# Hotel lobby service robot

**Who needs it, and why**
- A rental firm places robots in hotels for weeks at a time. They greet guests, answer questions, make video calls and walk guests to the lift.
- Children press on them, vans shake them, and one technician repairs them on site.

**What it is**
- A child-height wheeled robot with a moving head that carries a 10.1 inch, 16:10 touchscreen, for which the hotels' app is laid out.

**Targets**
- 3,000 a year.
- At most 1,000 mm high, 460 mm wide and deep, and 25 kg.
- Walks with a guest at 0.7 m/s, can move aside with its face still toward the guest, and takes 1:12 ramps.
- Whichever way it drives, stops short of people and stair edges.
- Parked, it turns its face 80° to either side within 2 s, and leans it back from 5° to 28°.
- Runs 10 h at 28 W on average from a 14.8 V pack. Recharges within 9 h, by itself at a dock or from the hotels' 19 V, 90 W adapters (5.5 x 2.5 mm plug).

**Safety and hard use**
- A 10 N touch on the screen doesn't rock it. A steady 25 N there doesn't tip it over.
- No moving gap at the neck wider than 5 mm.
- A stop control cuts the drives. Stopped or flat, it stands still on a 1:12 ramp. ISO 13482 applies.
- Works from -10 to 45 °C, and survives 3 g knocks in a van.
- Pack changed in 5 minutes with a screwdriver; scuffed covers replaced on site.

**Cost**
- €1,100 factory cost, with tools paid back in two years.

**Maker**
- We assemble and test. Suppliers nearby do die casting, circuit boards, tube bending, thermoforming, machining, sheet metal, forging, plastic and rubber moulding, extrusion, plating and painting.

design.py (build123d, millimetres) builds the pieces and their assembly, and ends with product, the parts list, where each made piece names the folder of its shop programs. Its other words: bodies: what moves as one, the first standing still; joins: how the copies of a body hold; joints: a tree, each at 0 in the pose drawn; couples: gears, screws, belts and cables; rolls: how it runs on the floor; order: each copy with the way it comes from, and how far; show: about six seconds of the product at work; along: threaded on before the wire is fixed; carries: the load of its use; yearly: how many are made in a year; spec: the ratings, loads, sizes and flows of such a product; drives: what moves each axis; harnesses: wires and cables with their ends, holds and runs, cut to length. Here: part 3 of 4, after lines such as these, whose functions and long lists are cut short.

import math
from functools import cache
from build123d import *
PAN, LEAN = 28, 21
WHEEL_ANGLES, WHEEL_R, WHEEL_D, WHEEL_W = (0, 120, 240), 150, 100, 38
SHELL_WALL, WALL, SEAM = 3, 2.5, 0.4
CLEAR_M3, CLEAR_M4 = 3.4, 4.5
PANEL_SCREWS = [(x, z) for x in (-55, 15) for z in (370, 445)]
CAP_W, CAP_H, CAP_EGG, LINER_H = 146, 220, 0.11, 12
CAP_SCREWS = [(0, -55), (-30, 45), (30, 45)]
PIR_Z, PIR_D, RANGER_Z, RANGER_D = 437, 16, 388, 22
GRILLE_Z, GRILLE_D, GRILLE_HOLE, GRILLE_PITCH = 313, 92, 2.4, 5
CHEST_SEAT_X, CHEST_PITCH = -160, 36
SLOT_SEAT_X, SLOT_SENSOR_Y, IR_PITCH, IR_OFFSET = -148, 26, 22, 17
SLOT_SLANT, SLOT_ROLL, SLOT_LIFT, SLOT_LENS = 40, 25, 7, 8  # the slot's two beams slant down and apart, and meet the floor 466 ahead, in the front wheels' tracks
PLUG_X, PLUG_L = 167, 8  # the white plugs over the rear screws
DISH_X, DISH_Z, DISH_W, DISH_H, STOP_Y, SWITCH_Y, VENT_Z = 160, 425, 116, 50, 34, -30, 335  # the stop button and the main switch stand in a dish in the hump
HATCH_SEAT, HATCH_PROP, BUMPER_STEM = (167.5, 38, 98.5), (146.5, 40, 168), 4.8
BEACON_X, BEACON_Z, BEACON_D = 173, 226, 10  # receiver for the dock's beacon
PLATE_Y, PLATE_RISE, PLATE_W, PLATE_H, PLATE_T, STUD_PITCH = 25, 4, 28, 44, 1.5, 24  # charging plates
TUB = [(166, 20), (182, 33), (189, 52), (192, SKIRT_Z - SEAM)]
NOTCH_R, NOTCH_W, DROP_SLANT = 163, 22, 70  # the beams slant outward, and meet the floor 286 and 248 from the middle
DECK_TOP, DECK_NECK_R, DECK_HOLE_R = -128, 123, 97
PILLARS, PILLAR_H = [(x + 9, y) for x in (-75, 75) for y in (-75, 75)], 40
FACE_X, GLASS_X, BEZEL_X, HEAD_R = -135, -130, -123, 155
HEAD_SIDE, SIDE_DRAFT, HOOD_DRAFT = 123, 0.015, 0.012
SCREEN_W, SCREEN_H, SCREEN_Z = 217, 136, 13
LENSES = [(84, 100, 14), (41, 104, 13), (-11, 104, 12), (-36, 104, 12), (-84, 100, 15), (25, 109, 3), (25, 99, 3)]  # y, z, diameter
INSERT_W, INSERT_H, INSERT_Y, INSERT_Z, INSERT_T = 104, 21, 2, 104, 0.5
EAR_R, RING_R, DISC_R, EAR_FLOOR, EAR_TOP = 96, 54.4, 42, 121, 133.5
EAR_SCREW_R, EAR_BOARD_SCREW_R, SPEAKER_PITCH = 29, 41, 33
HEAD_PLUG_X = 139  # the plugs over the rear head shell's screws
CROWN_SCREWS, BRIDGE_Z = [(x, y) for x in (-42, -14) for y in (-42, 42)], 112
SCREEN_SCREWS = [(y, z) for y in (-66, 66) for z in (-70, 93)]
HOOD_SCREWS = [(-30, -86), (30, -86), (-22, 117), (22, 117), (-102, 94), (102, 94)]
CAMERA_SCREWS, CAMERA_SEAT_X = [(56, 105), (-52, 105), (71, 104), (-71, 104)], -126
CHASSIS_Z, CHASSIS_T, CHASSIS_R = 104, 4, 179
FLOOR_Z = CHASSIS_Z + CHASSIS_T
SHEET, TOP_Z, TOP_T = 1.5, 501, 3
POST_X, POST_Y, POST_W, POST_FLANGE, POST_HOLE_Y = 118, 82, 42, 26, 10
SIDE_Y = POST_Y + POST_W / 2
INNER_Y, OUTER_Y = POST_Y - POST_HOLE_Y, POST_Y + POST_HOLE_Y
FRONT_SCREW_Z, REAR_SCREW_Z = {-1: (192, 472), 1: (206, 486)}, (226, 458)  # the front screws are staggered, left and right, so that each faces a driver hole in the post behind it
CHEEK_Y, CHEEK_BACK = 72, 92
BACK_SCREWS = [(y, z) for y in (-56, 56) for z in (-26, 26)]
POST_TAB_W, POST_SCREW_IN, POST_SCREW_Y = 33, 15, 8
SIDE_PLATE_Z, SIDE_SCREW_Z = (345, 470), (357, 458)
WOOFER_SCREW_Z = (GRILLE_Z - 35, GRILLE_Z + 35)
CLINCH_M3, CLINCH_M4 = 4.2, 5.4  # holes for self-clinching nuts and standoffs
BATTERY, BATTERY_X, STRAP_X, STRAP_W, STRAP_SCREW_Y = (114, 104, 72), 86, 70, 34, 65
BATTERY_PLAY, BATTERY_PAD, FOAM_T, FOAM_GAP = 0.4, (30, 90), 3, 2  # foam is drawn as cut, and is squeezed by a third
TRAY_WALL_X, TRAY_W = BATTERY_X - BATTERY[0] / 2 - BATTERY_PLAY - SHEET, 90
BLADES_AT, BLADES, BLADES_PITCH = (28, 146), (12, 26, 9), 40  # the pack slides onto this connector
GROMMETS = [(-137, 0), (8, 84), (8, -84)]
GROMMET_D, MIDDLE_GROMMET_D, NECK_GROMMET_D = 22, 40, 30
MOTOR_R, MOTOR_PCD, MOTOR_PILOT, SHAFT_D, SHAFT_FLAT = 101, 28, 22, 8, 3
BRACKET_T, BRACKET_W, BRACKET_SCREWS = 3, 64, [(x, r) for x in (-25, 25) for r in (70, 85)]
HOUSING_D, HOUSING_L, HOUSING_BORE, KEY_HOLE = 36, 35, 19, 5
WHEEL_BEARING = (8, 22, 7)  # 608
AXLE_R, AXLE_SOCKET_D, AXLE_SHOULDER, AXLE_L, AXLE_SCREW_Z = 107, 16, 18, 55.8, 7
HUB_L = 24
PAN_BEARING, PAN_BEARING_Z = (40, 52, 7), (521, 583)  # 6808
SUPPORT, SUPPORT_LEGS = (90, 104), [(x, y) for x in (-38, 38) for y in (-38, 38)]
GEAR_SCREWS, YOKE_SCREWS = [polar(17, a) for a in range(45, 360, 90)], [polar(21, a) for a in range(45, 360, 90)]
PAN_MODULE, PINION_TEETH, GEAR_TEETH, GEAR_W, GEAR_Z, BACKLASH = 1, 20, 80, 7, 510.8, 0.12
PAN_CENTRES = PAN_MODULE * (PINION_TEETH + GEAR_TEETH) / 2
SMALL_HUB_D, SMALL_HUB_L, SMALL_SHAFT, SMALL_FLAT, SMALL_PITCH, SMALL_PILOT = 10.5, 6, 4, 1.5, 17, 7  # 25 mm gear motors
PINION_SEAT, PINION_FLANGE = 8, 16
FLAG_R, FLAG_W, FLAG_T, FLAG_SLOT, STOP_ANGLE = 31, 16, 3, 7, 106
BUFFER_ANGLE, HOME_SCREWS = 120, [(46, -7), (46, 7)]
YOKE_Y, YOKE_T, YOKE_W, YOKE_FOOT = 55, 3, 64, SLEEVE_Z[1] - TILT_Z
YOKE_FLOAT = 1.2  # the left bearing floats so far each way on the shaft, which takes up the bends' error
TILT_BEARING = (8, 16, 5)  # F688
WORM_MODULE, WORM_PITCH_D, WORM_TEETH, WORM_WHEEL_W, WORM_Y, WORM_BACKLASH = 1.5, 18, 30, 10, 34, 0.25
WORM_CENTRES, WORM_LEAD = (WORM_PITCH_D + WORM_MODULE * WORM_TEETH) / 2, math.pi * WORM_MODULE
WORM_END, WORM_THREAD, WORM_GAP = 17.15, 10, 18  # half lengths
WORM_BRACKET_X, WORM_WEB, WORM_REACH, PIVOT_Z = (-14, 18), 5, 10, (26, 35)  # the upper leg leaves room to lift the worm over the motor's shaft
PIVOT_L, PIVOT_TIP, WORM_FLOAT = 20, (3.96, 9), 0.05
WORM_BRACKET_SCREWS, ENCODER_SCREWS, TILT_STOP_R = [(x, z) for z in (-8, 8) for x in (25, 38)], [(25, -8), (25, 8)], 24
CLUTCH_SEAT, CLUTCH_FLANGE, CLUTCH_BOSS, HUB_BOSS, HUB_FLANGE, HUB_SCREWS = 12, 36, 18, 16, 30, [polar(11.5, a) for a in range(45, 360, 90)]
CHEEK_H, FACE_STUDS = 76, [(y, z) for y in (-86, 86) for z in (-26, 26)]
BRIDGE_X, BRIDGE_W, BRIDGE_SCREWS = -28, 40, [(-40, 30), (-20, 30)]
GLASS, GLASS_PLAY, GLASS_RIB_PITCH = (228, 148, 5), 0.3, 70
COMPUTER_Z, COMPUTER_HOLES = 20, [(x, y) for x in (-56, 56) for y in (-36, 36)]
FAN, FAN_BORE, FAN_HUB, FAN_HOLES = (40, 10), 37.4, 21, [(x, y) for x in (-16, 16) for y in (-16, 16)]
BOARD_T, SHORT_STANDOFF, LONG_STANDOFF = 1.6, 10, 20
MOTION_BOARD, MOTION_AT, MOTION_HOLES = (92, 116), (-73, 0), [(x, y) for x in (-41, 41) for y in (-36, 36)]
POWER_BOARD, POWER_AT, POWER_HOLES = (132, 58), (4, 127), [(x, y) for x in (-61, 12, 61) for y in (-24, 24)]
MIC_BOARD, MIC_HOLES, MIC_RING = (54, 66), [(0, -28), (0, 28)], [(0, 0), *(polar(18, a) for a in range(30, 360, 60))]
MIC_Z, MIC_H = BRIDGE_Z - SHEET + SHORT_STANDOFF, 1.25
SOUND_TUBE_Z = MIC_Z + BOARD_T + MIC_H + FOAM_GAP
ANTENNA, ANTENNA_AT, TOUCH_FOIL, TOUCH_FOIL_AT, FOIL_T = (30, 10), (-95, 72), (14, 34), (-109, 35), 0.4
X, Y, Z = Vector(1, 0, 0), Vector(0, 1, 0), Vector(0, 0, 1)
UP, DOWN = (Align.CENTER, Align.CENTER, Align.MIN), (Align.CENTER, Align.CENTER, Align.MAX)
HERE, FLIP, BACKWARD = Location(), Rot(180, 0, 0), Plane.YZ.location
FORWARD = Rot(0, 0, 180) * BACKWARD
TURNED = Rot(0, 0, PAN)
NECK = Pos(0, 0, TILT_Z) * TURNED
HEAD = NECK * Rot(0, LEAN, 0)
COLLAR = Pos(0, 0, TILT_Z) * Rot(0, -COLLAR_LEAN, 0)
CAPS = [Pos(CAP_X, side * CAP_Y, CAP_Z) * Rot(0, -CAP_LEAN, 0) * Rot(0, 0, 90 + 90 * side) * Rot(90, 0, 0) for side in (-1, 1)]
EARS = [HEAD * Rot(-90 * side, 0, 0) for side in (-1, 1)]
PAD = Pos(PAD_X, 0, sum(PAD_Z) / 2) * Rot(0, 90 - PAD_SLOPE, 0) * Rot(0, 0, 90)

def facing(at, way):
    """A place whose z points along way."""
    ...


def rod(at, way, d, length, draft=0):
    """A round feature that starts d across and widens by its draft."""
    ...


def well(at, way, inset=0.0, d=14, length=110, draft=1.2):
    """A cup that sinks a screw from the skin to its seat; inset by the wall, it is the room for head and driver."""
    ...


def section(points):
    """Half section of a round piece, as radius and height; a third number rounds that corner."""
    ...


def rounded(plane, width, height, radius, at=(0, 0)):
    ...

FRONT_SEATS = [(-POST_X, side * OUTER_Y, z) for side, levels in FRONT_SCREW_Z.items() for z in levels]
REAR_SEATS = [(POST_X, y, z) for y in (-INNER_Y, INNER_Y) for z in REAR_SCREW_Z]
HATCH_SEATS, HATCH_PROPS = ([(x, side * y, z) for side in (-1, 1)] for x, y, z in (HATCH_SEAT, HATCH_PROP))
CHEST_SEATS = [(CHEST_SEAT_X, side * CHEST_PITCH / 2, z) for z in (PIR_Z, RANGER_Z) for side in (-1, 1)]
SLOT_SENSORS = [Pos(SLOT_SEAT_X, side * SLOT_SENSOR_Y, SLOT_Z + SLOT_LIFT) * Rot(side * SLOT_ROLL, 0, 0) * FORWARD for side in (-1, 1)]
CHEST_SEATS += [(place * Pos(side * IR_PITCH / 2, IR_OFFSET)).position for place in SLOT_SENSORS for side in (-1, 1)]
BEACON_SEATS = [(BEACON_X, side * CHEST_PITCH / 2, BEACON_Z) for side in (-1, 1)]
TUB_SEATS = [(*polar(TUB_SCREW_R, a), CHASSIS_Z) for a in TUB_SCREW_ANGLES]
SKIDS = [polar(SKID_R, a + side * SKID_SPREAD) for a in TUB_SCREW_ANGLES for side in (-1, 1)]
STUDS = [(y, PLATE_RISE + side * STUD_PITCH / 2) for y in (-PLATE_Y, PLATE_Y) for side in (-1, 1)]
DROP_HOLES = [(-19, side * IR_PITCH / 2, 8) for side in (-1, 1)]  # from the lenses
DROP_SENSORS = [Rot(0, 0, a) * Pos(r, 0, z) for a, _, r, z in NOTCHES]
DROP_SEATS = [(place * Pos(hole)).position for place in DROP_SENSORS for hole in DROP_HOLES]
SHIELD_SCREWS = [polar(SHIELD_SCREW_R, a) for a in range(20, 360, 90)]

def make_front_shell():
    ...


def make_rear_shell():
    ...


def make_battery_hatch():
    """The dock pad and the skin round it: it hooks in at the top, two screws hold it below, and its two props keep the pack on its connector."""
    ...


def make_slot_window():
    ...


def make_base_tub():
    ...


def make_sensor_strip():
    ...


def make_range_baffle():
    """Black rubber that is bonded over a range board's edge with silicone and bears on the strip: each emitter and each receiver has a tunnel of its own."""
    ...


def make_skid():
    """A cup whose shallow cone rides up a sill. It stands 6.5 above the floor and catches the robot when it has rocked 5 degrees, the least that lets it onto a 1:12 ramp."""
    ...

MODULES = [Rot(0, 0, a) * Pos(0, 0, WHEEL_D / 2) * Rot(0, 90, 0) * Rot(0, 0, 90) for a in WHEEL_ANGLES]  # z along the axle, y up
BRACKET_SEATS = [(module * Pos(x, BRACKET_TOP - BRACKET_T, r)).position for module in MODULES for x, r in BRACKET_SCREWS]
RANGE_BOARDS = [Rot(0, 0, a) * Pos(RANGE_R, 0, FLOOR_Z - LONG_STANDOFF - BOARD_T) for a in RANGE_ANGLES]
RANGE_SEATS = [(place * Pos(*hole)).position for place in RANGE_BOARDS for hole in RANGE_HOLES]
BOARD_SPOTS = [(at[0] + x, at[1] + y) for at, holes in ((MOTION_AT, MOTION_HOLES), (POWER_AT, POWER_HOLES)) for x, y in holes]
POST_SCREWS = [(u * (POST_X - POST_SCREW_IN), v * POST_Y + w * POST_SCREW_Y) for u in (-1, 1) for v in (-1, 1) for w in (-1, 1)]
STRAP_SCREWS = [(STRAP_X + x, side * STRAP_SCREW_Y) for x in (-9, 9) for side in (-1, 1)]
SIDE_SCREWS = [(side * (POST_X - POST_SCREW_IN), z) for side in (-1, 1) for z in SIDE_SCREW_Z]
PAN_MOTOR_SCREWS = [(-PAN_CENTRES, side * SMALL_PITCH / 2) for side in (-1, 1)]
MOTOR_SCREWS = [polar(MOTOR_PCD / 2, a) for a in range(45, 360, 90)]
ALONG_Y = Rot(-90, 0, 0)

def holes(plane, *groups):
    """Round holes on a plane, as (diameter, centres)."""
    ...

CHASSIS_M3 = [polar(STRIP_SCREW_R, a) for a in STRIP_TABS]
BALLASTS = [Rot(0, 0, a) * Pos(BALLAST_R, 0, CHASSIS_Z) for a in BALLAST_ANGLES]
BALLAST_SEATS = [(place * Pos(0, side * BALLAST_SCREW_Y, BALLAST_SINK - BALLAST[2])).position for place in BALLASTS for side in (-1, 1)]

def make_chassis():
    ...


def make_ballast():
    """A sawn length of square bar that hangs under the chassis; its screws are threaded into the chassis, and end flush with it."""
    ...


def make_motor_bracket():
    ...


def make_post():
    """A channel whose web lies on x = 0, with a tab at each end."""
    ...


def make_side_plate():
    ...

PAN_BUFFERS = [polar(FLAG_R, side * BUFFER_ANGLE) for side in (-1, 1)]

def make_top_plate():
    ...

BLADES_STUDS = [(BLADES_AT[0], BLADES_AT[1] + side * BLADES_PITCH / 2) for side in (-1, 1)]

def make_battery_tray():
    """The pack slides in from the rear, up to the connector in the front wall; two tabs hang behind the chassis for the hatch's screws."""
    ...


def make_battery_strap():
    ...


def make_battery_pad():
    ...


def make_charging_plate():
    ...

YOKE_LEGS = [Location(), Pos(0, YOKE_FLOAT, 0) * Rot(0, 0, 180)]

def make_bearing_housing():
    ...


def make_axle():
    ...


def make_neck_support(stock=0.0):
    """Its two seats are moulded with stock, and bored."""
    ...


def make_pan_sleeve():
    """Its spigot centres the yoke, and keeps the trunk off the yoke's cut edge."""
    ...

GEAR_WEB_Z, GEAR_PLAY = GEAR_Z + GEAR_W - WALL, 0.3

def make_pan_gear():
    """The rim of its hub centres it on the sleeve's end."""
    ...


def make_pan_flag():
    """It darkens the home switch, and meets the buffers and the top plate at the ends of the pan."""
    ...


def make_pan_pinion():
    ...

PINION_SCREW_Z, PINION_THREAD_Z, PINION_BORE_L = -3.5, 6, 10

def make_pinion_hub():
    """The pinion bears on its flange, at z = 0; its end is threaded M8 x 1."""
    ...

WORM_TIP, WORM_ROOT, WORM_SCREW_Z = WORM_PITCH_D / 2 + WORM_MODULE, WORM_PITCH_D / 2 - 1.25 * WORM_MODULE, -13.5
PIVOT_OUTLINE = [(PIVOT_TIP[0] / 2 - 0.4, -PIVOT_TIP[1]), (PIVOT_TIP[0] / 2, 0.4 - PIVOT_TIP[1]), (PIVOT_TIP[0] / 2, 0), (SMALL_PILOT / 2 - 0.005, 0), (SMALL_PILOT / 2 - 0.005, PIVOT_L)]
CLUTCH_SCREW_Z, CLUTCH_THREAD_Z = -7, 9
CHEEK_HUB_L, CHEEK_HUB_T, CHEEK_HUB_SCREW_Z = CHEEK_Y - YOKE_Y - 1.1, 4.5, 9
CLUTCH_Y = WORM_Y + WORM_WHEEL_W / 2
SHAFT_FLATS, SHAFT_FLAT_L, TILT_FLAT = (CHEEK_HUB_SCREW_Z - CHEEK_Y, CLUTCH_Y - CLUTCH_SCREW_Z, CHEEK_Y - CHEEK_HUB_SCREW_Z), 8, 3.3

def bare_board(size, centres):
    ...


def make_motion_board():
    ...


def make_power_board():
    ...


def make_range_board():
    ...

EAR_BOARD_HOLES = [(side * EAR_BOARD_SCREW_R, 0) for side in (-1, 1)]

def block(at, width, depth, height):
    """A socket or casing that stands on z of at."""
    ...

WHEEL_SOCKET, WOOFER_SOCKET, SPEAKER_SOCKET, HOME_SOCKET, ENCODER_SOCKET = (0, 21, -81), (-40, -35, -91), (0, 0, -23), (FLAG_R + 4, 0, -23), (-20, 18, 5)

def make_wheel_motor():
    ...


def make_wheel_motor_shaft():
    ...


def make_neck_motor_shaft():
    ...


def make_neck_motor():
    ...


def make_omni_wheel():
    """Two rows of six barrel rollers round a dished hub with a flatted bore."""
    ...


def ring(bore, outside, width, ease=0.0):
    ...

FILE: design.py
def make_inner_ring(bore, outside, width):
    return ring(bore, bore + 0.32 * (outside - bore), width, 0.3)


def make_outer_ring(bore, outside, width, flange=0):
    with BuildPart() as part:
        add(ring(bore + 0.32 * (outside - bore) + 0.1, outside, width, 0.3))
        if flange:
            add(Pos(0, 0, width - 1) * ring(outside - 2, flange, 1))
    return part.part


def make_grommet(hole, sheet):  # the lower lip is drawn as it folds to pass the hole
    r = hole / 2
    with BuildPart() as grommet:
        revolve(section([(r - 3, -1), (r - 2, -2), (r + 0.5, -2), (r + 1.2, 0), (r, 0), (r, sheet), (r + 2.5, sheet), (r + 2, sheet + 2), (r - 2, sheet + 2), (r - 3, sheet + 1)]), Axis.Z)
    return grommet.part


def make_battery():
    with BuildPart() as pack:
        Box(*BATTERY, align=UP)
        fillet(pack.edges(), 4)
        extrude(rounded(Plane.YZ.offset(-BATTERY[0] / 2), BLADES[0] + 0.4, BLADES[1] + 0.4, 0.5, (BLADES_AT[0], BLADES_AT[1] - FLOOR_Z - SHEET)), BLADES[2] - SHEET - BATTERY_PLAY, mode=Mode.SUBTRACT)  # socket
        with BuildSketch(Plane.XY.offset(58)):  # pull loop
            with Locations((BATTERY[0] / 2, 0)):
                RectangleRounded(24, 44, 6)
                RectangleRounded(19, 39, 3.5, mode=Mode.SUBTRACT)
        extrude(amount=6)
    return pack.part


BLADES_LEAD = (7, 0, -6)


def make_battery_connector():
    with BuildPart() as connector:
        Box(*BLADES, align=UP)
        chamfer(connector.edges().group_by(Axis.Z)[-1], 1.5)
        extrude(rounded(Plane.XY, 2 * BLADES_LEAD[0], BLADES_PITCH + 10, 2), -2.5)
        Box(2 * BLADES_LEAD[0], BLADES[1], 11, align=DOWN)
        extrude(holes(Plane.XY, (CLEAR_M3 + 0.4, [(0, side * BLADES_PITCH / 2) for side in (-1, 1)])), -2.5, mode=Mode.SUBTRACT)
    return connector.part


def make_bumper():
    with BuildPart() as bumper:
        revolve(section([(0, -6), (BUMPER_STEM / 2, -6), (BUMPER_STEM / 2 + 0.08, 0), (5, 0), (4, 4), (0, 4)]), Axis.Z)
    return bumper.part


def make_screw_plug(d, depth):
    """It shuts a screw's well, at that depth over its seat."""
    with BuildPart() as plug:
        add(well((0, 0, -depth), Z, 2, d=d + 0.06, length=depth - 2))
        split(bisect_by=Plane.XY.offset(-PLUG_L))
        fillet(plug.edges().sort_by(Axis.Z)[-1], 1)
    return plug.part


def make_woofer():
    """A 78 mm driver in a closed box with two ears; the sound goes to +z."""
    with BuildPart() as box:
        extrude(rounded(Plane.XY.offset(-85), 112, 104, 10), 117)
        extrude(rounded(Plane.XY, 2 * INNER_Y + 14, 86, 6), 3)
        extrude(holes(Plane.XY, (CLEAR_M4 + 0.5, [(x, z - GRILLE_Z) for x in (-INNER_Y, INNER_Y) for z in WOOFER_SCREW_Z])), 3, mode=Mode.SUBTRACT)
        add(block((*WOOFER_SOCKET[:2], -85), 8, 6, WOOFER_SOCKET[2] + 85))
        revolve(section([(36, 32), (46, 32), (45, 38), (39, 38)]), Axis.Z)
        revolve(section([(0, 22), (8, 20), (12, 16), (34, 32), (0, 32)]), Axis.Z, mode=Mode.SUBTRACT)
    return box.part


SPEAKER_HOLES = [(u * SPEAKER_PITCH / 2, v * SPEAKER_PITCH / 2) for u in (-1, 1) for v in (-1, 1)]


def make_ear_speaker():
    with BuildPart() as speaker:
        extrude(rounded(Plane.XY, 40, 40, 3.5), 1.6)
        revolve(section([(0, -18), (15, -18), (15, -8), (12, -8), (18, 0), (0, 0)]), Axis.Z)
        revolve(section([(0, -1), (5, -3), (16, 1.6), (0, 1.6)]), Axis.Z, mode=Mode.SUBTRACT)
        add(block((0, 0, -18), 6, 4.5, SPEAKER_SOCKET[2] + 18))
        extrude(holes(Plane.XY, (3.2, SPEAKER_HOLES)), 2, mode=Mode.SUBTRACT)
    return speaker.part


def make_chest_sensor(d, reach, dome):
    """A sensor module on two screws, whose round head looks through the chest along -z."""
    with BuildPart() as module:
        extrude(rounded(Plane.XY, CHEST_PITCH + 8, 24, 2), BOARD_T)
        Cylinder(d / 2 - 0.25, reach, align=DOWN)
        fillet(module.edges().sort_by(Axis.Z)[0], dome)
        add(block((0, 0, BOARD_T), 8, 4.5, 6))
        extrude(holes(Plane.XY, (3.2, [(side * CHEST_PITCH / 2, 0) for side in (-1, 1)])), BOARD_T, mode=Mode.SUBTRACT)
    return module.part


IR_SOCKET = (0, 7, -BOARD_T - 6)


def make_distance_sensor():
    """Its lenses look along +z, slanted toward -y."""
    beam = Pos(0, 0, SLOT_LENS) * Rot(SLOT_SLANT, 0, 0)
    with BuildPart() as module:
        add(beam * block((0, 0, -1), 17, 8, -15))
        split(bisect_by=Plane.XY)
        extrude(rounded(Plane.XY, IR_PITCH + 8, IR_OFFSET + 9, 2, (0, IR_OFFSET / 2 - 0.5)), -BOARD_T)
        add(block((*IR_SOCKET[:2], -BOARD_T), 8, 4.5, IR_SOCKET[2] + BOARD_T))
        add([beam * rod((x, 0, 0), -Z, 5, 1) for x in (-4, 4)])
        extrude(holes(Plane.XY, (3.2, [(side * IR_PITCH / 2, IR_OFFSET) for side in (-1, 1)])), -BOARD_T, mode=Mode.SUBTRACT)
    return module.part


DROP_SOCKET = (-24, 0, DROP_HOLES[0][2] + BOARD_T + 2.5)


def make_floor_sensor():
    """Its lenses lie at the origin, and look down and out toward +x."""
    seat, beam = DROP_HOLES[0][2], Rot(0, 180 - DROP_SLANT, 0)
    with BuildPart() as module:
        extrude(rounded(Plane.XY.offset(seat), 23, IR_PITCH + 8, 3, (-12.5, 0)), BOARD_T)
        add([beam * block((0, 0, -1), 9, 20, -11), block((DROP_SOCKET[0] + 3.5, 0, seat + BOARD_T), 7, 8, 5)])
        add([beam * rod((0, y, 0), -Z, 6, 1) for y in (-5, 5)])
        add([rod(hole, Z, 3.2, BOARD_T) for hole in DROP_HOLES], mode=Mode.SUBTRACT)
    return module.part


def make_home_switch():
    with BuildPart() as switch:
        add([block((FLAG_R, 0, -1), 18, 7, -17), block((43, 0, 0), 14, 22, -2), block(HOME_SOCKET, 4.5, 7, 5)])
        add(block((FLAG_R, 0, 0), 8, 8, -13), mode=Mode.SUBTRACT)
        extrude(holes(Plane.XY, (CLEAR_M3, HOME_SCREWS)), -2, mode=Mode.SUBTRACT)
    return switch.part


def make_angle_sensor():
    with BuildPart() as sensor:
        extrude(rounded(Plane.XY, 44, 28, 5, (-8, 0)), 8)
        extrude(holes(Plane.XY, (14.2, [(0, 0)]), (3, [(-x, y) for x, y in ENCODER_SCREWS])), 8, mode=Mode.SUBTRACT)
        Cylinder(9, 1.5, align=UP, mode=Mode.SUBTRACT)
        add(block((ENCODER_SOCKET[0], ENCODER_SOCKET[1] - 3, ENCODER_SOCKET[2] - 2.5), 8, 6, 5))
    return sensor.part


def make_buffer():
    with BuildPart() as buffer:
        Cylinder(5, 20, align=UP)
        Cylinder(1.5, 4, align=DOWN)
    return buffer.part


def make_rocker_switch():
    with BuildPart() as switch:
        add([block((0, 0, 0), 21, 15, 2), block((0, 0, 0), 19, 12.7, -11), *(block((x, 0, -11), 0.8, 4.8, -6) for x in (-3.5, 3.5))])
        with BuildSketch(Plane.XZ):
            Polygon((-8.3, 2), (8.3, 2), (8.3, 5), (-8.3, 3), align=None)
            Polygon((-9.4, -8), (9.4, -8), (10.1, -SHELL_WALL - 0.05), (-10.1, -SHELL_WALL - 0.05), align=None)  # catches
        extrude(amount=5, both=True)
    return switch.part


# The stop button, to its data sheet
STOP_D = 16  # threaded body in the hole
STOP_COLLAR = 20  # collar diameter
STOP_COLLAR_H = 5  # collar height
STOP_HEAD = 30  # mushroom head diameter
STOP_HEAD_H = 14  # head height
STOP_RISE = 27  # head's top above the panel, without a key
STOP_TRAVEL = 4  # travel to the latch
STOP_KEY_D = 0  # lock barrel in the head, 0 for twist release
STOP_PANEL = 2  # panel thickness that it is drawn for
STOP_MAX_PANEL = 3.5  # thickest panel
STOP_NUT = 20  # fixing ring diameter
STOP_NUT_H = 4  # fixing ring height
STOP_DEEP = 28  # depth behind the panel's front, without solder tabs
STOP_BLOCK_W = 8.8  # width of one contact block
STOP_BLOCK_L = 17.8  # length of the contact blocks
STOP_BLOCKS = 2  # contact blocks side by side
STOP_SCREW = 0  # head of a terminal screw, turned from behind (0: solder tabs)
STOP_TERM_W = 2.8  # solder tab's width (0: screw terminals)
STOP_TERM_T = 0.5  # solder tab's thickness
STOP_TERM_L = 6  # solder tab's length


def make_stop_body():
    with BuildPart() as body:
        Cylinder(STOP_COLLAR / 2, STOP_COLLAR_H, align=(Align.CENTER, Align.CENTER, Align.MIN))
        fillet(body.edges().group_by(Axis.Z)[-1], 1.2)
        Cylinder(STOP_D / 2, STOP_MAX_PANEL + STOP_NUT_H + 2, rotation=(180, 0, 0), align=(Align.CENTER, Align.CENTER, Align.MIN))
        with Locations((0, 0, STOP_COLLAR_H)):
            Cylinder(0.41 * STOP_D + 0.15, 2 * STOP_TRAVEL + 2, mode=Mode.SUBTRACT)  # the head's stem slides here
    return body.part


def make_stop_head():
    with BuildPart() as head:
        with Locations((0, 0, STOP_RISE - STOP_HEAD_H / 2)):
            Cylinder(STOP_HEAD / 2, STOP_HEAD_H)
        fillet(head.edges().group_by(Axis.Z)[-1], 0.5 * STOP_HEAD_H)
        fillet(head.edges().group_by(Axis.Z)[0], 1.5)
        with Locations((0, 0, STOP_COLLAR_H - 0.8)):
            Cylinder(0.41 * STOP_D, STOP_RISE - STOP_COLLAR_H - 2, align=(Align.CENTER, Align.CENTER, Align.MIN))
        if STOP_KEY_D:
            with Locations((0, 0, STOP_RISE - 1)):
                Cylinder(STOP_KEY_D / 2, 5, align=(Align.CENTER, Align.CENTER, Align.MIN))
            with Locations((0, 0, STOP_RISE + 4)):
                Box(2, 0.55 * STOP_KEY_D, 6, mode=Mode.SUBTRACT)  # keyway
        else:
            with BuildSketch(Plane.XY.offset(STOP_RISE)):  # arrows that show the way to turn
                for a in (0, 120, 240):
                    SlotArc(CenterArc((0, 0), 0.19 * STOP_HEAD, a, 60), 0.035 * STOP_HEAD)
                    with Locations(Location((0.19 * STOP_HEAD * math.cos(math.radians(a)), 0.19 * STOP_HEAD * math.sin(math.radians(a)), 0), (0, 0, a + 30))):
                        RegularPolygon(0.07 * STOP_HEAD, 3)
            extrude(amount=-0.7, mode=Mode.SUBTRACT)
    return head.part


def make_stop_nut():
    with BuildPart() as nut:
        with Locations((0, 0, -STOP_PANEL - STOP_NUT_H / 2)):
            Cylinder(STOP_NUT / 2, STOP_NUT_H)
            with PolarLocations(STOP_NUT / 2, 12):
                Cylinder(0.05 * STOP_NUT, STOP_NUT_H, mode=Mode.SUBTRACT)
            Cylinder(STOP_D / 2, STOP_NUT_H, mode=Mode.SUBTRACT)
    return nut.part


def make_stop_contacts():
    top = -STOP_MAX_PANEL - STOP_NUT_H - 2
    with BuildPart() as contacts:
        with Locations((0, 0, top - 3)):
            Box(STOP_COLLAR, STOP_COLLAR, 6)  # coupling on the body's end
        fillet(contacts.edges().filter_by(Axis.Z), 2)
        with Locations((0, 0, (top - 6 - STOP_DEEP) / 2)):
            with GridLocations(STOP_BLOCK_W, 0, STOP_BLOCKS, 1):
                Box(STOP_BLOCK_W - 0.3, STOP_BLOCK_L, STOP_DEEP + top - 6)
        if STOP_SCREW:
            with GridLocations(STOP_BLOCK_W, STOP_BLOCK_L, STOP_BLOCKS, 2):
                with Locations((0, 0, 8 - STOP_DEEP)):
                    Box(4.5, 12, 4.5, mode=Mode.SUBTRACT)  # the wire goes in at the block's end
            with GridLocations(STOP_BLOCK_W, STOP_BLOCK_L - 10, STOP_BLOCKS, 2):
                with Locations((0, 0, -STOP_DEEP)):
                    Cylinder(STOP_SCREW / 2 + 0.5, 6, mode=Mode.SUBTRACT)
                with Locations((0, 0, 2.2 - STOP_DEEP)):
                    Cylinder(STOP_SCREW / 2, 2.4)  # terminal screw, sunk
                with Locations((0, 0, 1 - STOP_DEEP)):
                    Box(STOP_SCREW, 1, 1.6, mode=Mode.SUBTRACT)
        else:
            with Locations((0, 0, -STOP_DEEP - STOP_TERM_L / 2)):
                with GridLocations(STOP_BLOCK_W, STOP_BLOCK_L - 1.6 * STOP_TERM_W, STOP_BLOCKS, 2):
                    Box(STOP_TERM_W, STOP_TERM_T, STOP_TERM_L)
    return contacts.part

def make_charge_jack():
    """It takes the 5.5 x 2.5 barrel plug of a 19 V, 90 W adapter."""
    with BuildPart() as jack:
        revolve(section([(0, -13), (3.25, -13), (3.25, -8), (4, -8), (4, 0), (5, 0), (5, 2), (2.85, 2), (2.85, -7), (1.25, -7), (1.25, 1), (0, 1)]), Axis.Z)
    return jack.part


SCREEN_SOCKET = (0, -40 - SCREEN_Z, GLASS[2] + 5)


def make_touchscreen():
    with BuildPart() as screen:
        extrude(rounded(Plane.XY, GLASS[0], GLASS[1], 10), GLASS[2])
        add(block((*SCREEN_SOCKET[:2], GLASS[2]), 28, 5, 5))
    return screen.part


COMPUTER_SOCKETS = {"trunk": (-38, -30, 11), "screen": (0, -34, 28), "camera": (42, 33, 8), "depth": (14, 33, 8), "mic": (-14, 33, 12), "light": (-42, 33, 6), "left": (-48, 0, 12), "right": (48, 0, 12), "fan": (38, -30, 6)}  # x, y, width
SOCKET_H, FAN_SEAT, AERIAL_SOCKETS = BOARD_T + 6, BOARD_T + 16, [(side * 44, 19, BOARD_T + 1.3) for side in (-1, 1)]


def make_computer():
    with BuildPart() as computer:
        add(bare_board((120, 80), COMPUTER_HOLES))
        add(block((0, 0, BOARD_T), 56, 44, 4))
        add([block((x, 0, BOARD_T + 4), 2, 44, 12) for x in range(-27, 28, 6)])  # heat spreader
        add([rod((*at, FAN_SEAT), -Z, 6, 12) for at in FAN_HOLES])
        add([rod((*at, FAN_SEAT), -Z, 3, 9) for at in FAN_HOLES], mode=Mode.SUBTRACT)
        add([block((x, y, BOARD_T), w, 8 if name == "trunk" else 5, 6) for name, (x, y, w) in COMPUTER_SOCKETS.items()] + [rod(at, -Z, 2, 2) for at in AERIAL_SOCKETS])
    return computer.part


def make_fan_frame():
    """It blows toward -z."""
    with BuildPart() as frame:
        extrude(rounded(Plane.XY, FAN[0], FAN[0], 3.4), FAN[1])
        extrude(holes(Plane.XY, (FAN_BORE, [(0, 0)]), (3.5, FAN_HOLES)), FAN[1], mode=Mode.SUBTRACT)
        with BuildSketch():
            Circle(FAN_HUB / 2)
            with PolarLocations(14, 3, -30):
                Rectangle(10.5, 3.8)
        extrude(amount=2)
    return frame.part


def make_fan_rotor():
    with BuildPart() as rotor:
        add(rod((0, 0, 2), Z, FAN_HUB, FAN[1] - 2.5))
        with Locations((0, 0, 6)):
            with PolarLocations(13.2, 7):
                Box(8, 9, 0.8, rotation=(38, 0, 0))
    return rotor.part


def make_foil(size):
    with BuildPart() as foil:
        extrude(rounded(Plane.XY, *size, 2), FOIL_T)
    return foil.part


def face_unit(lenses, screws):
    """A camera or lamp behind the bezel: x across the head, y up the face, z back from its seat."""
    spots = sorted([(y, z) for y, z, _ in lenses] + screws)
    with BuildPart() as unit:
        with BuildSketch():
            SlotCenterPoint((Vector(spots[0]) + Vector(spots[-1])) / 2, spots[-1], 9)
        extrude(amount=BOARD_T)
        add([rod((y, z, 0), -Z, d - 0.5, CAMERA_SEAT_X - FACE_X - 0.4) for y, z, d in lenses])
        add([rod((y, z, FACE_X - CAMERA_SEAT_X), Z, d - 3, 1.6, -50) for y, z, d in lenses], mode=Mode.SUBTRACT)
        add(block((*lenses[len(lenses) // 2][:2], BOARD_T), 8, 4.5, 4))
        extrude(holes(Plane.XY, (3.2, screws)), BOARD_T, mode=Mode.SUBTRACT)
    return unit.part


def make_depth_camera():
    return face_unit(LENSES[1:4], CAMERA_SCREWS[:2])


def make_colour_camera():
    return face_unit(LENSES[:1], CAMERA_SCREWS[2:3])


def make_fill_light():
    return face_unit(LENSES[4:5], CAMERA_SCREWS[3:])


PAN_HEADS = {2.9: (5.5, 2.4), 3: (5.6, 2.4), 3.5: (6.6, 2.9), 4: (8, 3.1)}  # ISO 7045 and thread-forming screws


@cache
def make_screw(d, length):
    (wide, high), point = PAN_HEADS[d], 0.8 * d if d % 1 else 0.12 * d
    with BuildPart() as screw:
        revolve(section([(0, -length), (max(d / 2 - point, 0.3), -length), (d / 2, point - length), (d / 2, 0), (wide / 2, 0), (wide / 2, high / 2), (0.3 * wide, high), (0, high)]), Axis.Z)
        add([block((0, 0, high), 0.9 * d, 0.2 * d, -high / 2), block((0, 0, high), 0.2 * d, 0.9 * d, -high / 2)], mode=Mode.SUBTRACT)
    return screw.part


def make_socket_screw(d, length, head=0):
    """ISO 4762, or without a head ISO 4026."""
    with BuildPart() as screw:
        Cylinder(d / 2, length, align=DOWN)
        chamfer(screw.edges().sort_by(Axis.Z)[0], 0.12 * d)
        if head:
            Cylinder(head / 2, d, align=UP)
        with BuildSketch(screw.faces().sort_by(Axis.Z)[-1]):
            RegularPolygon(0.42 * d if head else d / 4, 6, major_radius=False)
        extrude(amount=-0.4 * d, mode=Mode.SUBTRACT)
    return screw.part


def make_nut(d, flats, height):
    with BuildPart() as nut:
        with BuildSketch():
            RegularPolygon(flats / 2, 6, major_radius=False)
            Circle(d / 2, mode=Mode.SUBTRACT)
        extrude(amount=height)
    return nut.part


@cache
def make_clinch_nut(d):
    shank, wide, high = {3: (CLINCH_M3, 6.3, 1.5), 4: (CLINCH_M4, 7.9, 2)}[d]
    with BuildPart() as nut:
        revolve(section([(d / 2, -0.9), (shank / 2, -0.9), (shank / 2, 0), (wide / 2, 0), (wide / 2, high), (d / 2, high)]), Axis.Z)
    return nut.part


def make_pin(d, length):
    with BuildPart() as pin:
        Cylinder(d / 2, length, align=UP)
        chamfer(pin.edges().sort_by(Axis.Z)[-1], 0.35)
    return pin.part


def make_pillar():
    with BuildPart() as pillar:
        with BuildSketch():
            RegularPolygon(3.5, 6, major_radius=False)
        extrude(amount=PILLAR_H)
        Cylinder(2, 8, align=DOWN)
        add(rod((0, 0, PILLAR_H), -Z, 4, 10), mode=Mode.SUBTRACT)
    return pillar.part


# Disc springs: bore, outside, thickness, fitted height. Two locked nuts set each on a torque gauge.
TILT_SPRING = (12.2, 25, 1.5, 1.75)  # DIN 2093 A 25, 2.05 high when free; the worm wheel slips at 6 N m
PAN_SPRING = (8.2, 16, 0.6, 0.72)  # DIN 2093 B 16, 1.05 high when free; the pinion slips at 0.65 N m, which is 2.6 N m at the head


def make_disc_spring(bore, outside, thickness, height):
    inner, outer = bore / 2, outside / 2
    with BuildPart() as spring:
        revolve(section([(outer - thickness / 2, 0), (outer, 0), (outer, thickness), (inner + 0.7 * thickness, height), (inner, height), (inner, height - thickness)]), Axis.Z)
    return spring.part


# ================================================================ where the copies go
def on_modules(r):
    return [module * Pos(0, 0, r) for module in MODULES]


def on_face(x, y=0, z=0):
    """A place in the head whose z points back from the face."""
    return HEAD * Pos(x, y, z) * BACKWARD


def in_hood(x, z):
    """A place on the inside of each of the hood's flat flanks."""
    return [HEAD * Plane((x, side * (HEAD_SIDE - WALL + SIDE_DRAFT * x), z), (1, side * SIDE_DRAFT, 0), (SIDE_DRAFT, -side, 0)).location for side in (-1, 1)]


def post_nuts(u, v):
    """The clinch nuts of the post in one corner: both tabs, outer flange, web."""
    x = u * (POST_X - POST_SCREW_IN)
    return [*(facing((x, v * POST_Y + side * POST_SCREW_Y, z), way) for z, way in ((FLOOR_Z + SHEET, Z), (TOP_Z - SHEET, -Z)) for side in (-1, 1)),
            *(facing((x, v * (SIDE_Y - SHEET), z), Y * -v) for z in SIDE_SCREW_Z),
            *(facing((u * (POST_X - SHEET), v * INNER_Y, z), X * -u) for z in (WOOFER_SCREW_Z if u < 0 else REAR_SCREW_Z))]


HOUSING_END, BOARD_Z = MOTOR_R + BRACKET_T + HOUSING_L, CHASSIS_Z + SHORT_STANDOFF
WHEEL_BEARINGS = [module * Pos(0, 0, HOUSING_END - k * WHEEL_BEARING[2]) for module in MODULES for k in (2, 1)]
CORNERS = [(u, v) for u in (-1, 1) for v in (-1, 1)]
POSTS = [Pos(u * POST_X, v * POST_Y, 0) * Rot(0, 0, 90 - 90 * u) for u, v in CORNERS]
PAN_MOTOR_AT = Pos(-PAN_CENTRES, 0, TOP_Z) * Rot(0, 0, -90)
PINION = Pos(-PAN_CENTRES, 0, GEAR_Z) * Rot(0, 0, 180 / PINION_TEETH - PAN * GEAR_TEETH / PINION_TEETH)
PINION_HUB = Pos(-PAN_CENTRES, 0, GEAR_Z) * Rot(0, 0, 180)  # its set screw faces away from the pan gear
YOKES = [NECK * leg for leg in YOKE_LEGS]
TILT_BEARINGS = [place * Pos(0, YOKE_Y + 1 - TILT_BEARING[2], 0) * ALONG_Y for place in YOKES]
TILT_MOTOR_AT = NECK * Pos(WORM_CENTRES, WORM_Y, -WORM_GAP - YOKE_T)
WORM = NECK * Pos(WORM_CENTRES, WORM_Y, 0) * Rot(0, 0, 180)
CLUTCH = HEAD * Pos(0, CLUTCH_Y, 0) * Rot(90, 0, 0)
ENCODER = NECK * Pos(0, YOKE_FLOAT + YOKE_T - YOKE_Y, 0) * ALONG_Y
TILT_STOP = NECK * facing((-TILT_STOP_R, YOKE_Y, 0), Y)
CHEEKS = [HEAD, HEAD * FLIP]
HUBS = [place * Pos(0, CHEEK_Y, 0) * Rot(90, 0, 0) for place in CHEEKS]
CHEEK_NUTS = [facing((0, CHEEK_Y, side * EAR_SCREW_R), -Y) for side in (-1, 1)] + [facing((CHEEK_BACK - SHEET, y, z), -X) for y, z in BACK_SCREWS if y > 0]
MICS = HEAD * Pos(BRIDGE_X, 0, MIC_Z)
SCREEN, CAMERAS, COMPUTER = on_face(GLASS_X, 0, SCREEN_Z), on_face(CAMERA_SEAT_X), on_face(BEZEL_X + SHORT_STANDOFF, 0, COMPUTER_Z)
EAR_FLOORS = [place * Pos(0, 0, EAR_FLOOR) for place in EARS]
STOP_BUTTON, FAN_AT = Pos(DISH_X, STOP_Y, DISH_Z) * BACKWARD, COMPUTER * Pos(0, 0, FAN_SEAT)

PLACES = {
    "Chassis": [HERE],
    "Board standoff": [Pos(x, y, CHASSIS_Z) for x, y in BOARD_SPOTS],
    "Range standoff": [Pos(p.X, p.Y, FLOOR_Z) * FLIP for p in RANGE_SEATS],
    "Grommet": [Pos(x, y, CHASSIS_Z) for x, y in GROMMETS],
    "Middle grommet": [Pos(0, 0, CHASSIS_Z)],
    "Motor bracket": MODULES,
    "Wheel motor": on_modules(MOTOR_R),
    "Wheel motor shaft": on_modules(MOTOR_R),
    "Axle": on_modules(AXLE_R),
    "Axle set screw": [place * facing((SHAFT_FLAT + 5, 0, AXLE_SCREW_Z), X) for place in on_modules(AXLE_R)],
    "Bearing housing": on_modules(HOUSING_END - HOUSING_L),
    "Wheel bearing outer ring": WHEEL_BEARINGS,
    "Wheel bearing inner ring": WHEEL_BEARINGS,
    "Retaining washer": [place * Pos(*at) for place in on_modules(HOUSING_END) for at in MOTOR_SCREWS],
    "Housing screw": [place * Pos(*at) for place in on_modules(HOUSING_END + 0.8) for at in MOTOR_SCREWS],
    "Omni wheel": on_modules(WHEEL_R),
    "Wheel washer": on_modules(HOUSING_END + HUB_L),
    "Wheel screw": on_modules(HOUSING_END + HUB_L + 1),
    "Bracket washer": [Pos(p) * FLIP for p in BRACKET_SEATS],
    "Bracket screw": [Pos(p - Z * 0.8) * FLIP for p in BRACKET_SEATS],
    "Ballast": BALLASTS,
    "Ballast screw": [Pos(p) * FLIP for p in BALLAST_SEATS],
    "Range board": RANGE_BOARDS,
    "Range baffle": RANGE_BOARDS,
    "Range board screw": [Pos(p) * FLIP for p in RANGE_SEATS],
    "Sensor strip window": [HERE],
    "Strip screw": [Pos(x, y, CHASSIS_Z - WALL) * FLIP for x, y in CHASSIS_M3],
    "Motion board": [Pos(*MOTION_AT, BOARD_Z)],
    "Power board": [Pos(*POWER_AT, BOARD_Z)],
    "Board screw": [Pos(x, y, BOARD_Z + BOARD_T) for x, y in BOARD_SPOTS],
    "Battery tray": [HERE],
    "Tray nut": [facing(Vector(p) - X * SHEET, -X) for p in HATCH_SEATS],
    "Connector stud": [facing((TRAY_WALL_X + SHEET, *at), -X) for at in BLADES_STUDS],
    "Battery connector": [Pos(TRAY_WALL_X, *BLADES_AT) * BACKWARD],
    "Connector nut": [facing((TRAY_WALL_X - 2.5, *at), -X) for at in BLADES_STUDS],
    "Battery": [Pos(BATTERY_X, 0, FLOOR_Z + SHEET)],
    "Battery strap": [HERE],
    "Battery pad": [Pos(STRAP_X, 0, FLOOR_Z + SHEET + BATTERY[2] + FOAM_GAP - FOAM_T)],
    "Strap screw": [Pos(x, y, FLOOR_Z + 2 * SHEET) for x, y in STRAP_SCREWS],
    "Post": POSTS,
    "Post nut": [nut for u, v in CORNERS for nut in post_nuts(u, v)],
    "Post screw": [Pos(x, y, CHASSIS_Z) * FLIP for x, y in POST_SCREWS],
    "Side plate": [Pos(0, y, 0) * Rot(90, 0, 0) for y in (-SIDE_Y, SIDE_Y + SHEET)],
    "Side plate nut": [facing((x, v * SIDE_Y, z), Y * -v) for v in (-1, 1) for x, z in PANEL_SCREWS],
    "Side plate screw": [facing((x, v * (SIDE_Y + SHEET), z), Y * v) for v in (-1, 1) for x, z in SIDE_SCREWS],
    "Woofer": [Pos(-POST_X, 0, GRILLE_Z) * FORWARD],
    "Woofer screw": [facing((-POST_X - 3, y, z), -X) for y in (-INNER_Y, INNER_Y) for z in WOOFER_SCREW_Z],
    "Top plate": [HERE],
    "Neck grommet": [Pos(0, 0, TOP_Z)],
    "Pan motor": [PAN_MOTOR_AT],
    "Pan motor shaft": [Pos(0, 0, TOP_Z - GEAR_Z) * PINION_HUB],
    "Pan motor screw": [Pos(x, y, TOP_Z + TOP_T) for x, y in PAN_MOTOR_SCREWS],
    "Pinion hub": [PINION_HUB],
    "Pan pinion": [PINION],
    "Pinion spring": [PINION * Pos(0, 0, GEAR_W)],
    "Pinion nut": [PINION * Pos(0, 0, GEAR_W + PAN_SPRING[3] + z) for z in (0, 4)],
    "Pinion set screw": [PINION_HUB * facing((SMALL_FLAT + 4, 0, PINION_SCREW_Z), X)],
    "Neck support": [HERE],
    "Pan bearing outer ring": [Pos(0, 0, z) for z in PAN_BEARING_Z],
    "Pan bearing inner ring": [Pos(0, 0, z) for z in PAN_BEARING_Z],
    "Pan sleeve": [TURNED],
    "Pan gear": [TURNED],
    "Pan flag": [TURNED],
    "Gear screw": [TURNED * Pos(x, y, GEAR_WEB_Z - FLAG_T) * FLIP for x, y in GEAR_SCREWS],
    "Support screw": [Pos(x, y, TOP_Z) * FLIP for x, y in SUPPORT_LEGS],
    "Pan buffer": [Pos(x, y, TOP_Z) * FLIP for x, y in PAN_BUFFERS],
    "Home switch": [Pos(0, 0, TOP_Z)],
    "Home switch screw": [Pos(x, y, TOP_Z - 2) * FLIP for x, y in HOME_SCREWS],
    "Top plate screw": [Pos(x, y, TOP_Z + TOP_T) for x, y in POST_SCREWS],
    "Pillar nut": [Pos(x, y, TOP_Z) * FLIP for x, y in PILLARS],
    "Pillar": [Pos(x, y, TOP_Z + TOP_T) for x, y in PILLARS],
    "Base tub": [HERE],
    "Skid": [Pos(*at, TUB[0][1]) for at in SKIDS],
    "Skid screw": [Pos(*at, TUB[0][1] - SHELL_WALL) * FLIP for at in SKIDS],
    "Floor sensor": DROP_SENSORS,
    "Floor sensor screw": [Pos(p + Z * BOARD_T) for p in DROP_SEATS],
    "Tub screw": [Pos(Vector(p) - Z * 2) * FLIP for p in TUB_SEATS],
    "Front shell": [HERE],
    "Slot window": [HERE],
    "Body heat sensor": [Pos(CHEST_SEAT_X, 0, PIR_Z) * BACKWARD],
    "Chest ranger": [Pos(CHEST_SEAT_X, 0, RANGER_Z) * BACKWARD],
    "Slot sensor": SLOT_SENSORS,
    "Chest sensor screw": [facing(Vector(p) + X * BOARD_T, X) for p in CHEST_SEATS],
    "Front shell screw": [facing(Vector(p) + X * SHEET, X) for p in FRONT_SEATS],
    "Rear shell": [HERE],
    "Power switch": [Pos(DISH_X, SWITCH_Y, DISH_Z) * BACKWARD],
    "Stop button": [STOP_BUTTON],
    "Stop button head": [STOP_BUTTON],
    "Stop button nut": [STOP_BUTTON * Pos(0, 0, STOP_PANEL - SHELL_WALL)],
    "Stop button contacts": [STOP_BUTTON],
    "Charging plate": [PAD * Pos(x, PLATE_RISE) for x in (-PLATE_Y, PLATE_Y)],
    "Plate stud": [PAD * Pos(*at, PLATE_T) * FLIP for at in STUDS],
    "Plate nut": [PAD * Pos(*at, -SHELL_WALL) * FLIP for at in STUDS],
    "Terminal nut": [PAD * Pos(*at, -SHELL_WALL - 3.2) * FLIP for at in STUDS[::2]],
    "Charge jack": [PAD * Pos(0, PLATE_RISE)],
    "Jack nut": [PAD * Pos(0, PLATE_RISE, -SHELL_WALL) * FLIP],
    "Beacon receiver": [Pos(BEACON_X, 0, BEACON_Z) * FORWARD],
    "Beacon screw": [facing(Vector(p) - X * BOARD_T, -X) for p in BEACON_SEATS],
    "Rear shell screw": [facing(Vector(p) + X * 2, X) for p in REAR_SEATS],
    "Screw plug": [facing((PLUG_X, y, z), X) for _, y, z in REAR_SEATS],
    "Battery hatch": [HERE],
    "Battery bumper": [facing(p, -X) for p in HATCH_PROPS],
    "Hatch screw": [facing(Vector(p) + X * 2, X) for p in HATCH_SEATS],
    "Left side panel": [HERE],
    "Right side panel": [HERE],
    "Side panel screw": [facing((x, v * (SIDE_Y + SHEET + 2), z), Y * v) for v in (-1, 1) for x, z in PANEL_SCREWS],
    "Cap liner": CAPS,
    "Shoulder cap": [place * Pos(0, 0, LINER_H) for place in CAPS],
    "Cap screw": [place * Pos(*at, LINER_H - 2) * FLIP for place in CAPS for at in CAP_SCREWS],
    "Shoulder deck": [COLLAR],
    "Deck screw": [Pos(x, y, TOP_Z + TOP_T + PILLAR_H + 2) for x, y in PILLARS],
    "Collar": [COLLAR],
    "Neck shield": [COLLAR],
    "Shield screw": [COLLAR * Pos(x, y, DECK_TOP + 3.6) for x, y in SHIELD_SCREWS],
    "Yoke": [NECK],
    "Tilt bearing outer ring": TILT_BEARINGS,
    "Tilt bearing inner ring": TILT_BEARINGS,
    "Worm bracket": [NECK],
    "Tilt motor": [TILT_MOTOR_AT],
    "Tilt motor shaft": [WORM * Pos(0, 0, -WORM_GAP - YOKE_T)],
    "Tilt motor screw": [TILT_MOTOR_AT * Pos(side * SMALL_PITCH / 2, 0, YOKE_T) for side in (-1, 1)],
    "Worm": [WORM],
    "Worm set screw": [WORM * facing((SMALL_FLAT + 4, 0, WORM_SCREW_Z), X)],
    "Thrust washer": [WORM * Pos(0, 0, -WORM_GAP)],
    "Worm pivot": [WORM * Pos(0, 0, WORM_END + WORM_FLOAT)],
    "Pivot set screw": [WORM * facing((0, PIVOT_OUTLINE[-1][0] + 8, sum(PIVOT_Z) / 2), Y)],
    "Worm bracket screw": [YOKES[0] * facing((x, YOKE_Y, z), Y) for x, z in WORM_BRACKET_SCREWS],
    "Tilt stop screw": [TILT_STOP * Pos(0, 0, -YOKE_T) * FLIP],
    "Tilt stop nut": [TILT_STOP],
    "Tilt buffer": [TILT_STOP * Pos(0, 0, 10)],
    "Tilt shaft": [HEAD * ALONG_Y],
    "Clutch hub": [CLUTCH],
    "Worm wheel": [NECK * Pos(0, WORM_Y, 0) * ALONG_Y],
    "Clutch spring": [CLUTCH * Pos(0, 0, WORM_WHEEL_W)],
    "Clutch nut": [CLUTCH * Pos(0, 0, WORM_WHEEL_W + TILT_SPRING[3] + z) for z in (0, 6)],
    "Clutch set screw": [CLUTCH * facing((TILT_FLAT + 6, 0, CLUTCH_SCREW_Z), X)],
    "Tilt encoder": [ENCODER],
    "Tilt encoder ring": [ENCODER * Pos(0, 0, 2)],
    "Encoder screw": [YOKES[1] * facing((x, YOKE_Y, z), Y) for x, z in ENCODER_SCREWS],
    "Cheek hub": HUBS,
    "Hub set screw": [place * facing((TILT_FLAT + 5, 0, CHEEK_HUB_SCREW_Z), X) for place in HUBS],
    "Yoke screw": [NECK * Pos(x, y, YOKE_FOOT + YOKE_T) for x, y in YOKE_SCREWS],
    "Cheek": CHEEKS,
    "Cheek nut": [place * nut for place in CHEEKS for nut in CHEEK_NUTS],
    "Cheek screw": [place * facing((x, CHEEK_Y + SHEET, z), Y) for place in CHEEKS for x, z in HUB_SCREWS],
    "Crown bridge": [HEAD],
    "Bridge nut": [HEAD * facing((x, v * (CHEEK_Y - SHEET), z), Y * -v) for v in (1, -1) for x, z in BRIDGE_SCREWS],
    "Microphone standoff": [MICS * Pos(*at, -SHORT_STANDOFF) for at in MIC_HOLES],
    "Microphone board": [MICS],
    "Microphone board screw": [MICS * Pos(*at, BOARD_T) for at in MIC_HOLES],
    "Crown": [HEAD],
    "Microphone seal": [HEAD * Pos(BRIDGE_X + x, y, SOUND_TUBE_Z) * FLIP for x, y in MIC_RING],
    "Crown screw": [HEAD * Pos(x, y, BRIDGE_Z - SHEET) * FLIP for x, y in CROWN_SCREWS],
    "Bridge screw": [HEAD * facing((x, v * (CHEEK_Y + SHEET), z), Y * v) for v in (1, -1) for x, z in BRIDGE_SCREWS],
    "Face bezel": [HEAD],
    "Camera insert": [on_face(FACE_X, INSERT_Y, INSERT_Z)],
    "Touchscreen": [SCREEN],
    "Screen foam": [on_face(BEZEL_X - FOAM_T, 0, SCREEN_Z)],
    "Depth camera": [CAMERAS],
    "Colour camera": [CAMERAS],
    "Fill light": [CAMERAS],
    "Camera screw": [CAMERAS * Pos(y, z, BOARD_T) for y, z in CAMERA_SCREWS],
    "Screen plate": [on_face(BEZEL_X)],
    "Face stud": [on_face(BEZEL_X, y, z) for y, z in FACE_STUDS],
    "Computer standoff": [COMPUTER * Pos(*at, -SHORT_STANDOFF) for at in COMPUTER_HOLES],
    "Screen plate screw": [on_face(BEZEL_X + SHEET, y, z) for y, z in SCREEN_SCREWS],
    "Computer": [COMPUTER],
    "Computer screw": [COMPUTER * Pos(*at, BOARD_T) for at in COMPUTER_HOLES],
    "Fan frame": [FAN_AT],
    "Fan rotor": [FAN_AT],
    "Fan screw": [FAN_AT * Pos(*at, FAN[1]) for at in FAN_HOLES],
    "Hood": [HEAD],
    "Antenna": in_hood(*ANTENNA_AT),
    "Touch foil": in_hood(*TOUCH_FOIL_AT),
    "Hood screw": [on_face(BEZEL_X + WALL, y, z) for y, z in HOOD_SCREWS],
    "Face nut": [on_face(BEZEL_X + 2 * SHEET, y, z) for y, z in FACE_STUDS],
    "Rear head shell": [HEAD],
    "Rear head screw": [on_face(CHEEK_BACK + 2, y, z) for y, z in BACK_SCREWS],
    "Head screw plug": [on_face(HEAD_PLUG_X, y, z) for y, z in BACK_SCREWS],
    "Ear panel": EARS,
    "Ear speaker": EAR_FLOORS,
    "Ear board": EAR_FLOORS,
    "Ear fitting screw": [place * Pos(*at, BOARD_T) for place in EAR_FLOORS for at in SPEAKER_HOLES + EAR_BOARD_HOLES],
    "Ear panel screw": [place * Pos(0, side * EAR_SCREW_R, CHEEK_Y + SHEET + 2) for place in EARS for side in (-1, 1)],
    "Ear light ring": EARS,
    "Ear disc": EARS,
}


def copies_of(name, piece):
    return [place * piece for place in PLACES[name]]


if __name__ == "__main__":
    assembly = Compound(children=[
        *copies_of("Chassis", make_chassis()),  # Chassis
        *copies_of("Board standoff", ring(3, CLINCH_M3, SHORT_STANDOFF)),  # Board standoff
        *copies_of("Range standoff", ring(3, CLINCH_M3, LONG_STANDOFF)),  # Range standoff
        *copies_of("Grommet", make_grommet(GROMMET_D, CHASSIS_T)),  # Grommet
        *copies_of("Middle grommet", make_grommet(MIDDLE_GROMMET_D, CHASSIS_T)),  # Middle grommet
        *copies_of("Motor bracket", make_motor_bracket()),  # Motor bracket
        *copies_of("Wheel motor", make_wheel_motor()),  # Wheel motor
        *copies_of("Wheel motor shaft", make_wheel_motor_shaft()),  # Wheel motor shaft
        *copies_of("Axle", make_axle()),  # Axle
        *copies_of("Axle set screw", make_socket_screw(4, 5)),  # Axle set screw
        *copies_of("Bearing housing", make_bearing_housing()),  # Bearing housing
        *copies_of("Wheel bearing outer ring", make_outer_ring(*WHEEL_BEARING)),  # Wheel bearing outer ring
        *copies_of("Wheel bearing inner ring", make_inner_ring(*WHEEL_BEARING)),  # Wheel bearing inner ring
        *copies_of("Retaining washer", ring(3.2, 9, 0.8)),  # Retaining washer
        *copies_of("Housing screw", make_socket_screw(3, 45, 5.5)),  # Housing screw
        *copies_of("Omni wheel", make_omni_wheel()),  # Omni wheel
        *copies_of("Wheel washer", ring(3.2, 12, 1)),  # Wheel washer
        *copies_of("Wheel screw", make_screw(3, 10)),  # Wheel screw
        *copies_of("Bracket washer", ring(4.3, 9, 0.8)),  # Bracket washer
        *copies_of("Bracket screw", make_screw(4, 8)),  # Bracket screw
        *copies_of("Ballast", make_ballast()),  # Ballast
        *copies_of("Ballast screw", make_socket_screw(6, 50, 10)),  # Ballast screw
        *copies_of("Range board", make_range_board()),  # Range board
        *copies_of("Range baffle", make_range_baffle()),  # Range baffle
        *copies_of("Range board screw", make_screw(3, 6)),  # Range board screw
        *copies_of("Sensor strip window", make_sensor_strip()),  # Sensor strip window
        *copies_of("Strip screw", make_screw(3, 6)),  # Strip screw
        *copies_of("Motion board", make_motion_board()),  # Motion board
        *copies_of("Power board", make_power_board()),  # Power board
        *copies_of("Board screw", make_screw(3, 6)),  # Board screw
        *copies_of("Battery tray", make_battery_tray()),  # Battery tray
        *copies_of("Tray nut", make_clinch_nut(3)),  # Tray nut
        *copies_of("Connector stud", make_pin(3, 8)),  # Connector stud
        *copies_of("Battery connector", make_battery_connector()),  # Battery connector
        *copies_of("Connector nut", make_nut(3, 5.5, 2.4)),  # Connector nut
        *copies_of("Battery", make_battery()),  # Battery
        *copies_of("Battery strap", make_battery_strap()),  # Battery strap
        *copies_of("Battery pad", make_battery_pad()),  # Battery pad
        *copies_of("Strap screw", make_screw(4, 8)),  # Strap screw
        *copies_of("Post", make_post()),  # Post
        *copies_of("Post nut", make_clinch_nut(4)),  # Post nut
        *copies_of("Post screw", make_screw(4, 8)),  # Post screw
        *copies_of("Side plate", make_side_plate()),  # Side plate
        *copies_of("Side plate nut", make_clinch_nut(4)),  # Side plate nut
        *copies_of("Side plate screw", make_screw(4, 6)),  # Side plate screw
        *copies_of("Woofer", make_woofer()),  # Woofer
        *copies_of("Woofer screw", make_screw(4, 8)),  # Woofer screw
        *copies_of("Top plate", make_top_plate()),  # Top plate
        *copies_of("Neck grommet", make_grommet(NECK_GROMMET_D, TOP_T)),  # Neck grommet
        *copies_of("Pan motor", make_neck_motor()),  # Pan motor
        *copies_of("Pan motor shaft", make_neck_motor_shaft()),  # Pan motor shaft
        *copies_of("Pan motor screw", make_screw(3, 6)),  # Pan motor screw
        *copies_of("Pinion hub", make_pinion_hub()),  # Pinion hub
        *copies_of("Pan pinion", make_pan_pinion()),  # Pan pinion
        *copies_of("Pinion spring", make_disc_spring(*PAN_SPRING)),  # Pinion spring
        *copies_of("Pinion nut", make_nut(PINION_SEAT, 13, 4)),  # Pinion nut
        *copies_of("Pinion set screw", make_socket_screw(3, 4)),  # Pinion set screw
        *copies_of("Neck support", make_neck_support()),  # Neck support
        *copies_of("Pan bearing outer ring", make_outer_ring(*PAN_BEARING)),  # Pan bearing outer ring
        *copies_of("Pan bearing inner ring", make_inner_ring(*PAN_BEARING)),  # Pan bearing inner ring
        *copies_of("Pan sleeve", make_pan_sleeve()),  # Pan sleeve
        *copies_of("Pan gear", make_pan_gear()),  # Pan gear
        *copies_of("Pan flag", make_pan_flag()),  # Pan flag
        *copies_of("Gear screw", make_screw(3, 12)),  # Gear screw
        *copies_of("Support screw", make_screw(3.5, 13)),  # Support screw
        *copies_of("Pan buffer", make_buffer()),  # Pan buffer
        *copies_of("Home switch", make_home_switch()),  # Home switch
        *copies_of("Home switch screw", make_screw(3, 6)),  # Home switch screw
        *copies_of("Top plate screw", make_screw(4, 8)),  # Top plate screw
        *copies_of("Pillar nut", make_clinch_nut(4)),  # Pillar nut

        *copies_of("Pillar", make_pillar()),  # Pillar
        *copies_of("Base tub", make_base_tub()),  # Base tub
        *copies_of("Skid", make_skid()),  # Skid
        *copies_of("Skid screw", make_screw(3.5, 13)),  # Skid screw
        *copies_of("Floor sensor", make_floor_sensor()),  # Floor sensor
        *copies_of("Floor sensor screw", make_screw(2.9, 8)),  # Floor sensor screw
        *copies_of("Tub screw", make_screw(4, 6)),  # Tub screw
        *copies_of("Front shell", make_front_shell()),  # Front shell
        *copies_of("Slot window", make_slot_window()),  # Slot window
        *copies_of("Body heat sensor", make_chest_sensor(PIR_D, 14, 5)),  # Body heat sensor
        *copies_of("Chest ranger", make_chest_sensor(RANGER_D, 14.5, 1)),  # Chest ranger
        *copies_of("Slot sensor", make_distance_sensor()),  # Slot sensor
        *copies_of("Chest sensor screw", make_screw(2.9, 8)),  # Chest sensor screw
        *copies_of("Front shell screw", make_screw(3.5, 13)),  # Front shell screw
        *copies_of("Rear shell", make_rear_shell()),  # Rear shell
        *copies_of("Power switch", make_rocker_switch()),  # Power switch
        *copies_of("Stop button", make_stop_body()),  # Stop button
        *copies_of("Stop button head", make_stop_head()),  # Stop button head
        *copies_of("Stop button nut", make_stop_nut()),  # Stop button nut
        *copies_of("Stop button contacts", make_stop_contacts()),  # Stop button contacts
        *copies_of("Charging plate", make_charging_plate()),  # Charging plate
        *copies_of("Plate stud", make_pin(3, 12)),  # Plate stud
        *copies_of("Plate nut", make_nut(3, 5.5, 2.4)),  # Plate nut
        *copies_of("Terminal nut", make_nut(3, 5.5, 2.4)),  # Terminal nut
        *copies_of("Charge jack", make_charge_jack()),  # Charge jack
        *copies_of("Jack nut", make_nut(8, 13, 4)),  # Jack nut
        *copies_of("Beacon receiver", make_chest_sensor(BEACON_D, 13, 2)),  # Beacon receiver
        *copies_of("Beacon screw", make_screw(2.9, 8)),  # Beacon screw
        *copies_of("Rear shell screw", make_screw(4, 6)),  # Rear shell screw
        *copies_of("Screw plug", make_screw_plug(14, PLUG_X - POST_X)),  # Screw plug
        *copies_of("Battery hatch", make_battery_hatch()),  # Battery hatch
        *copies_of("Battery bumper", make_bumper()),  # Battery bumper
        *copies_of("Hatch screw", make_screw(3, 6)),  # Hatch screw
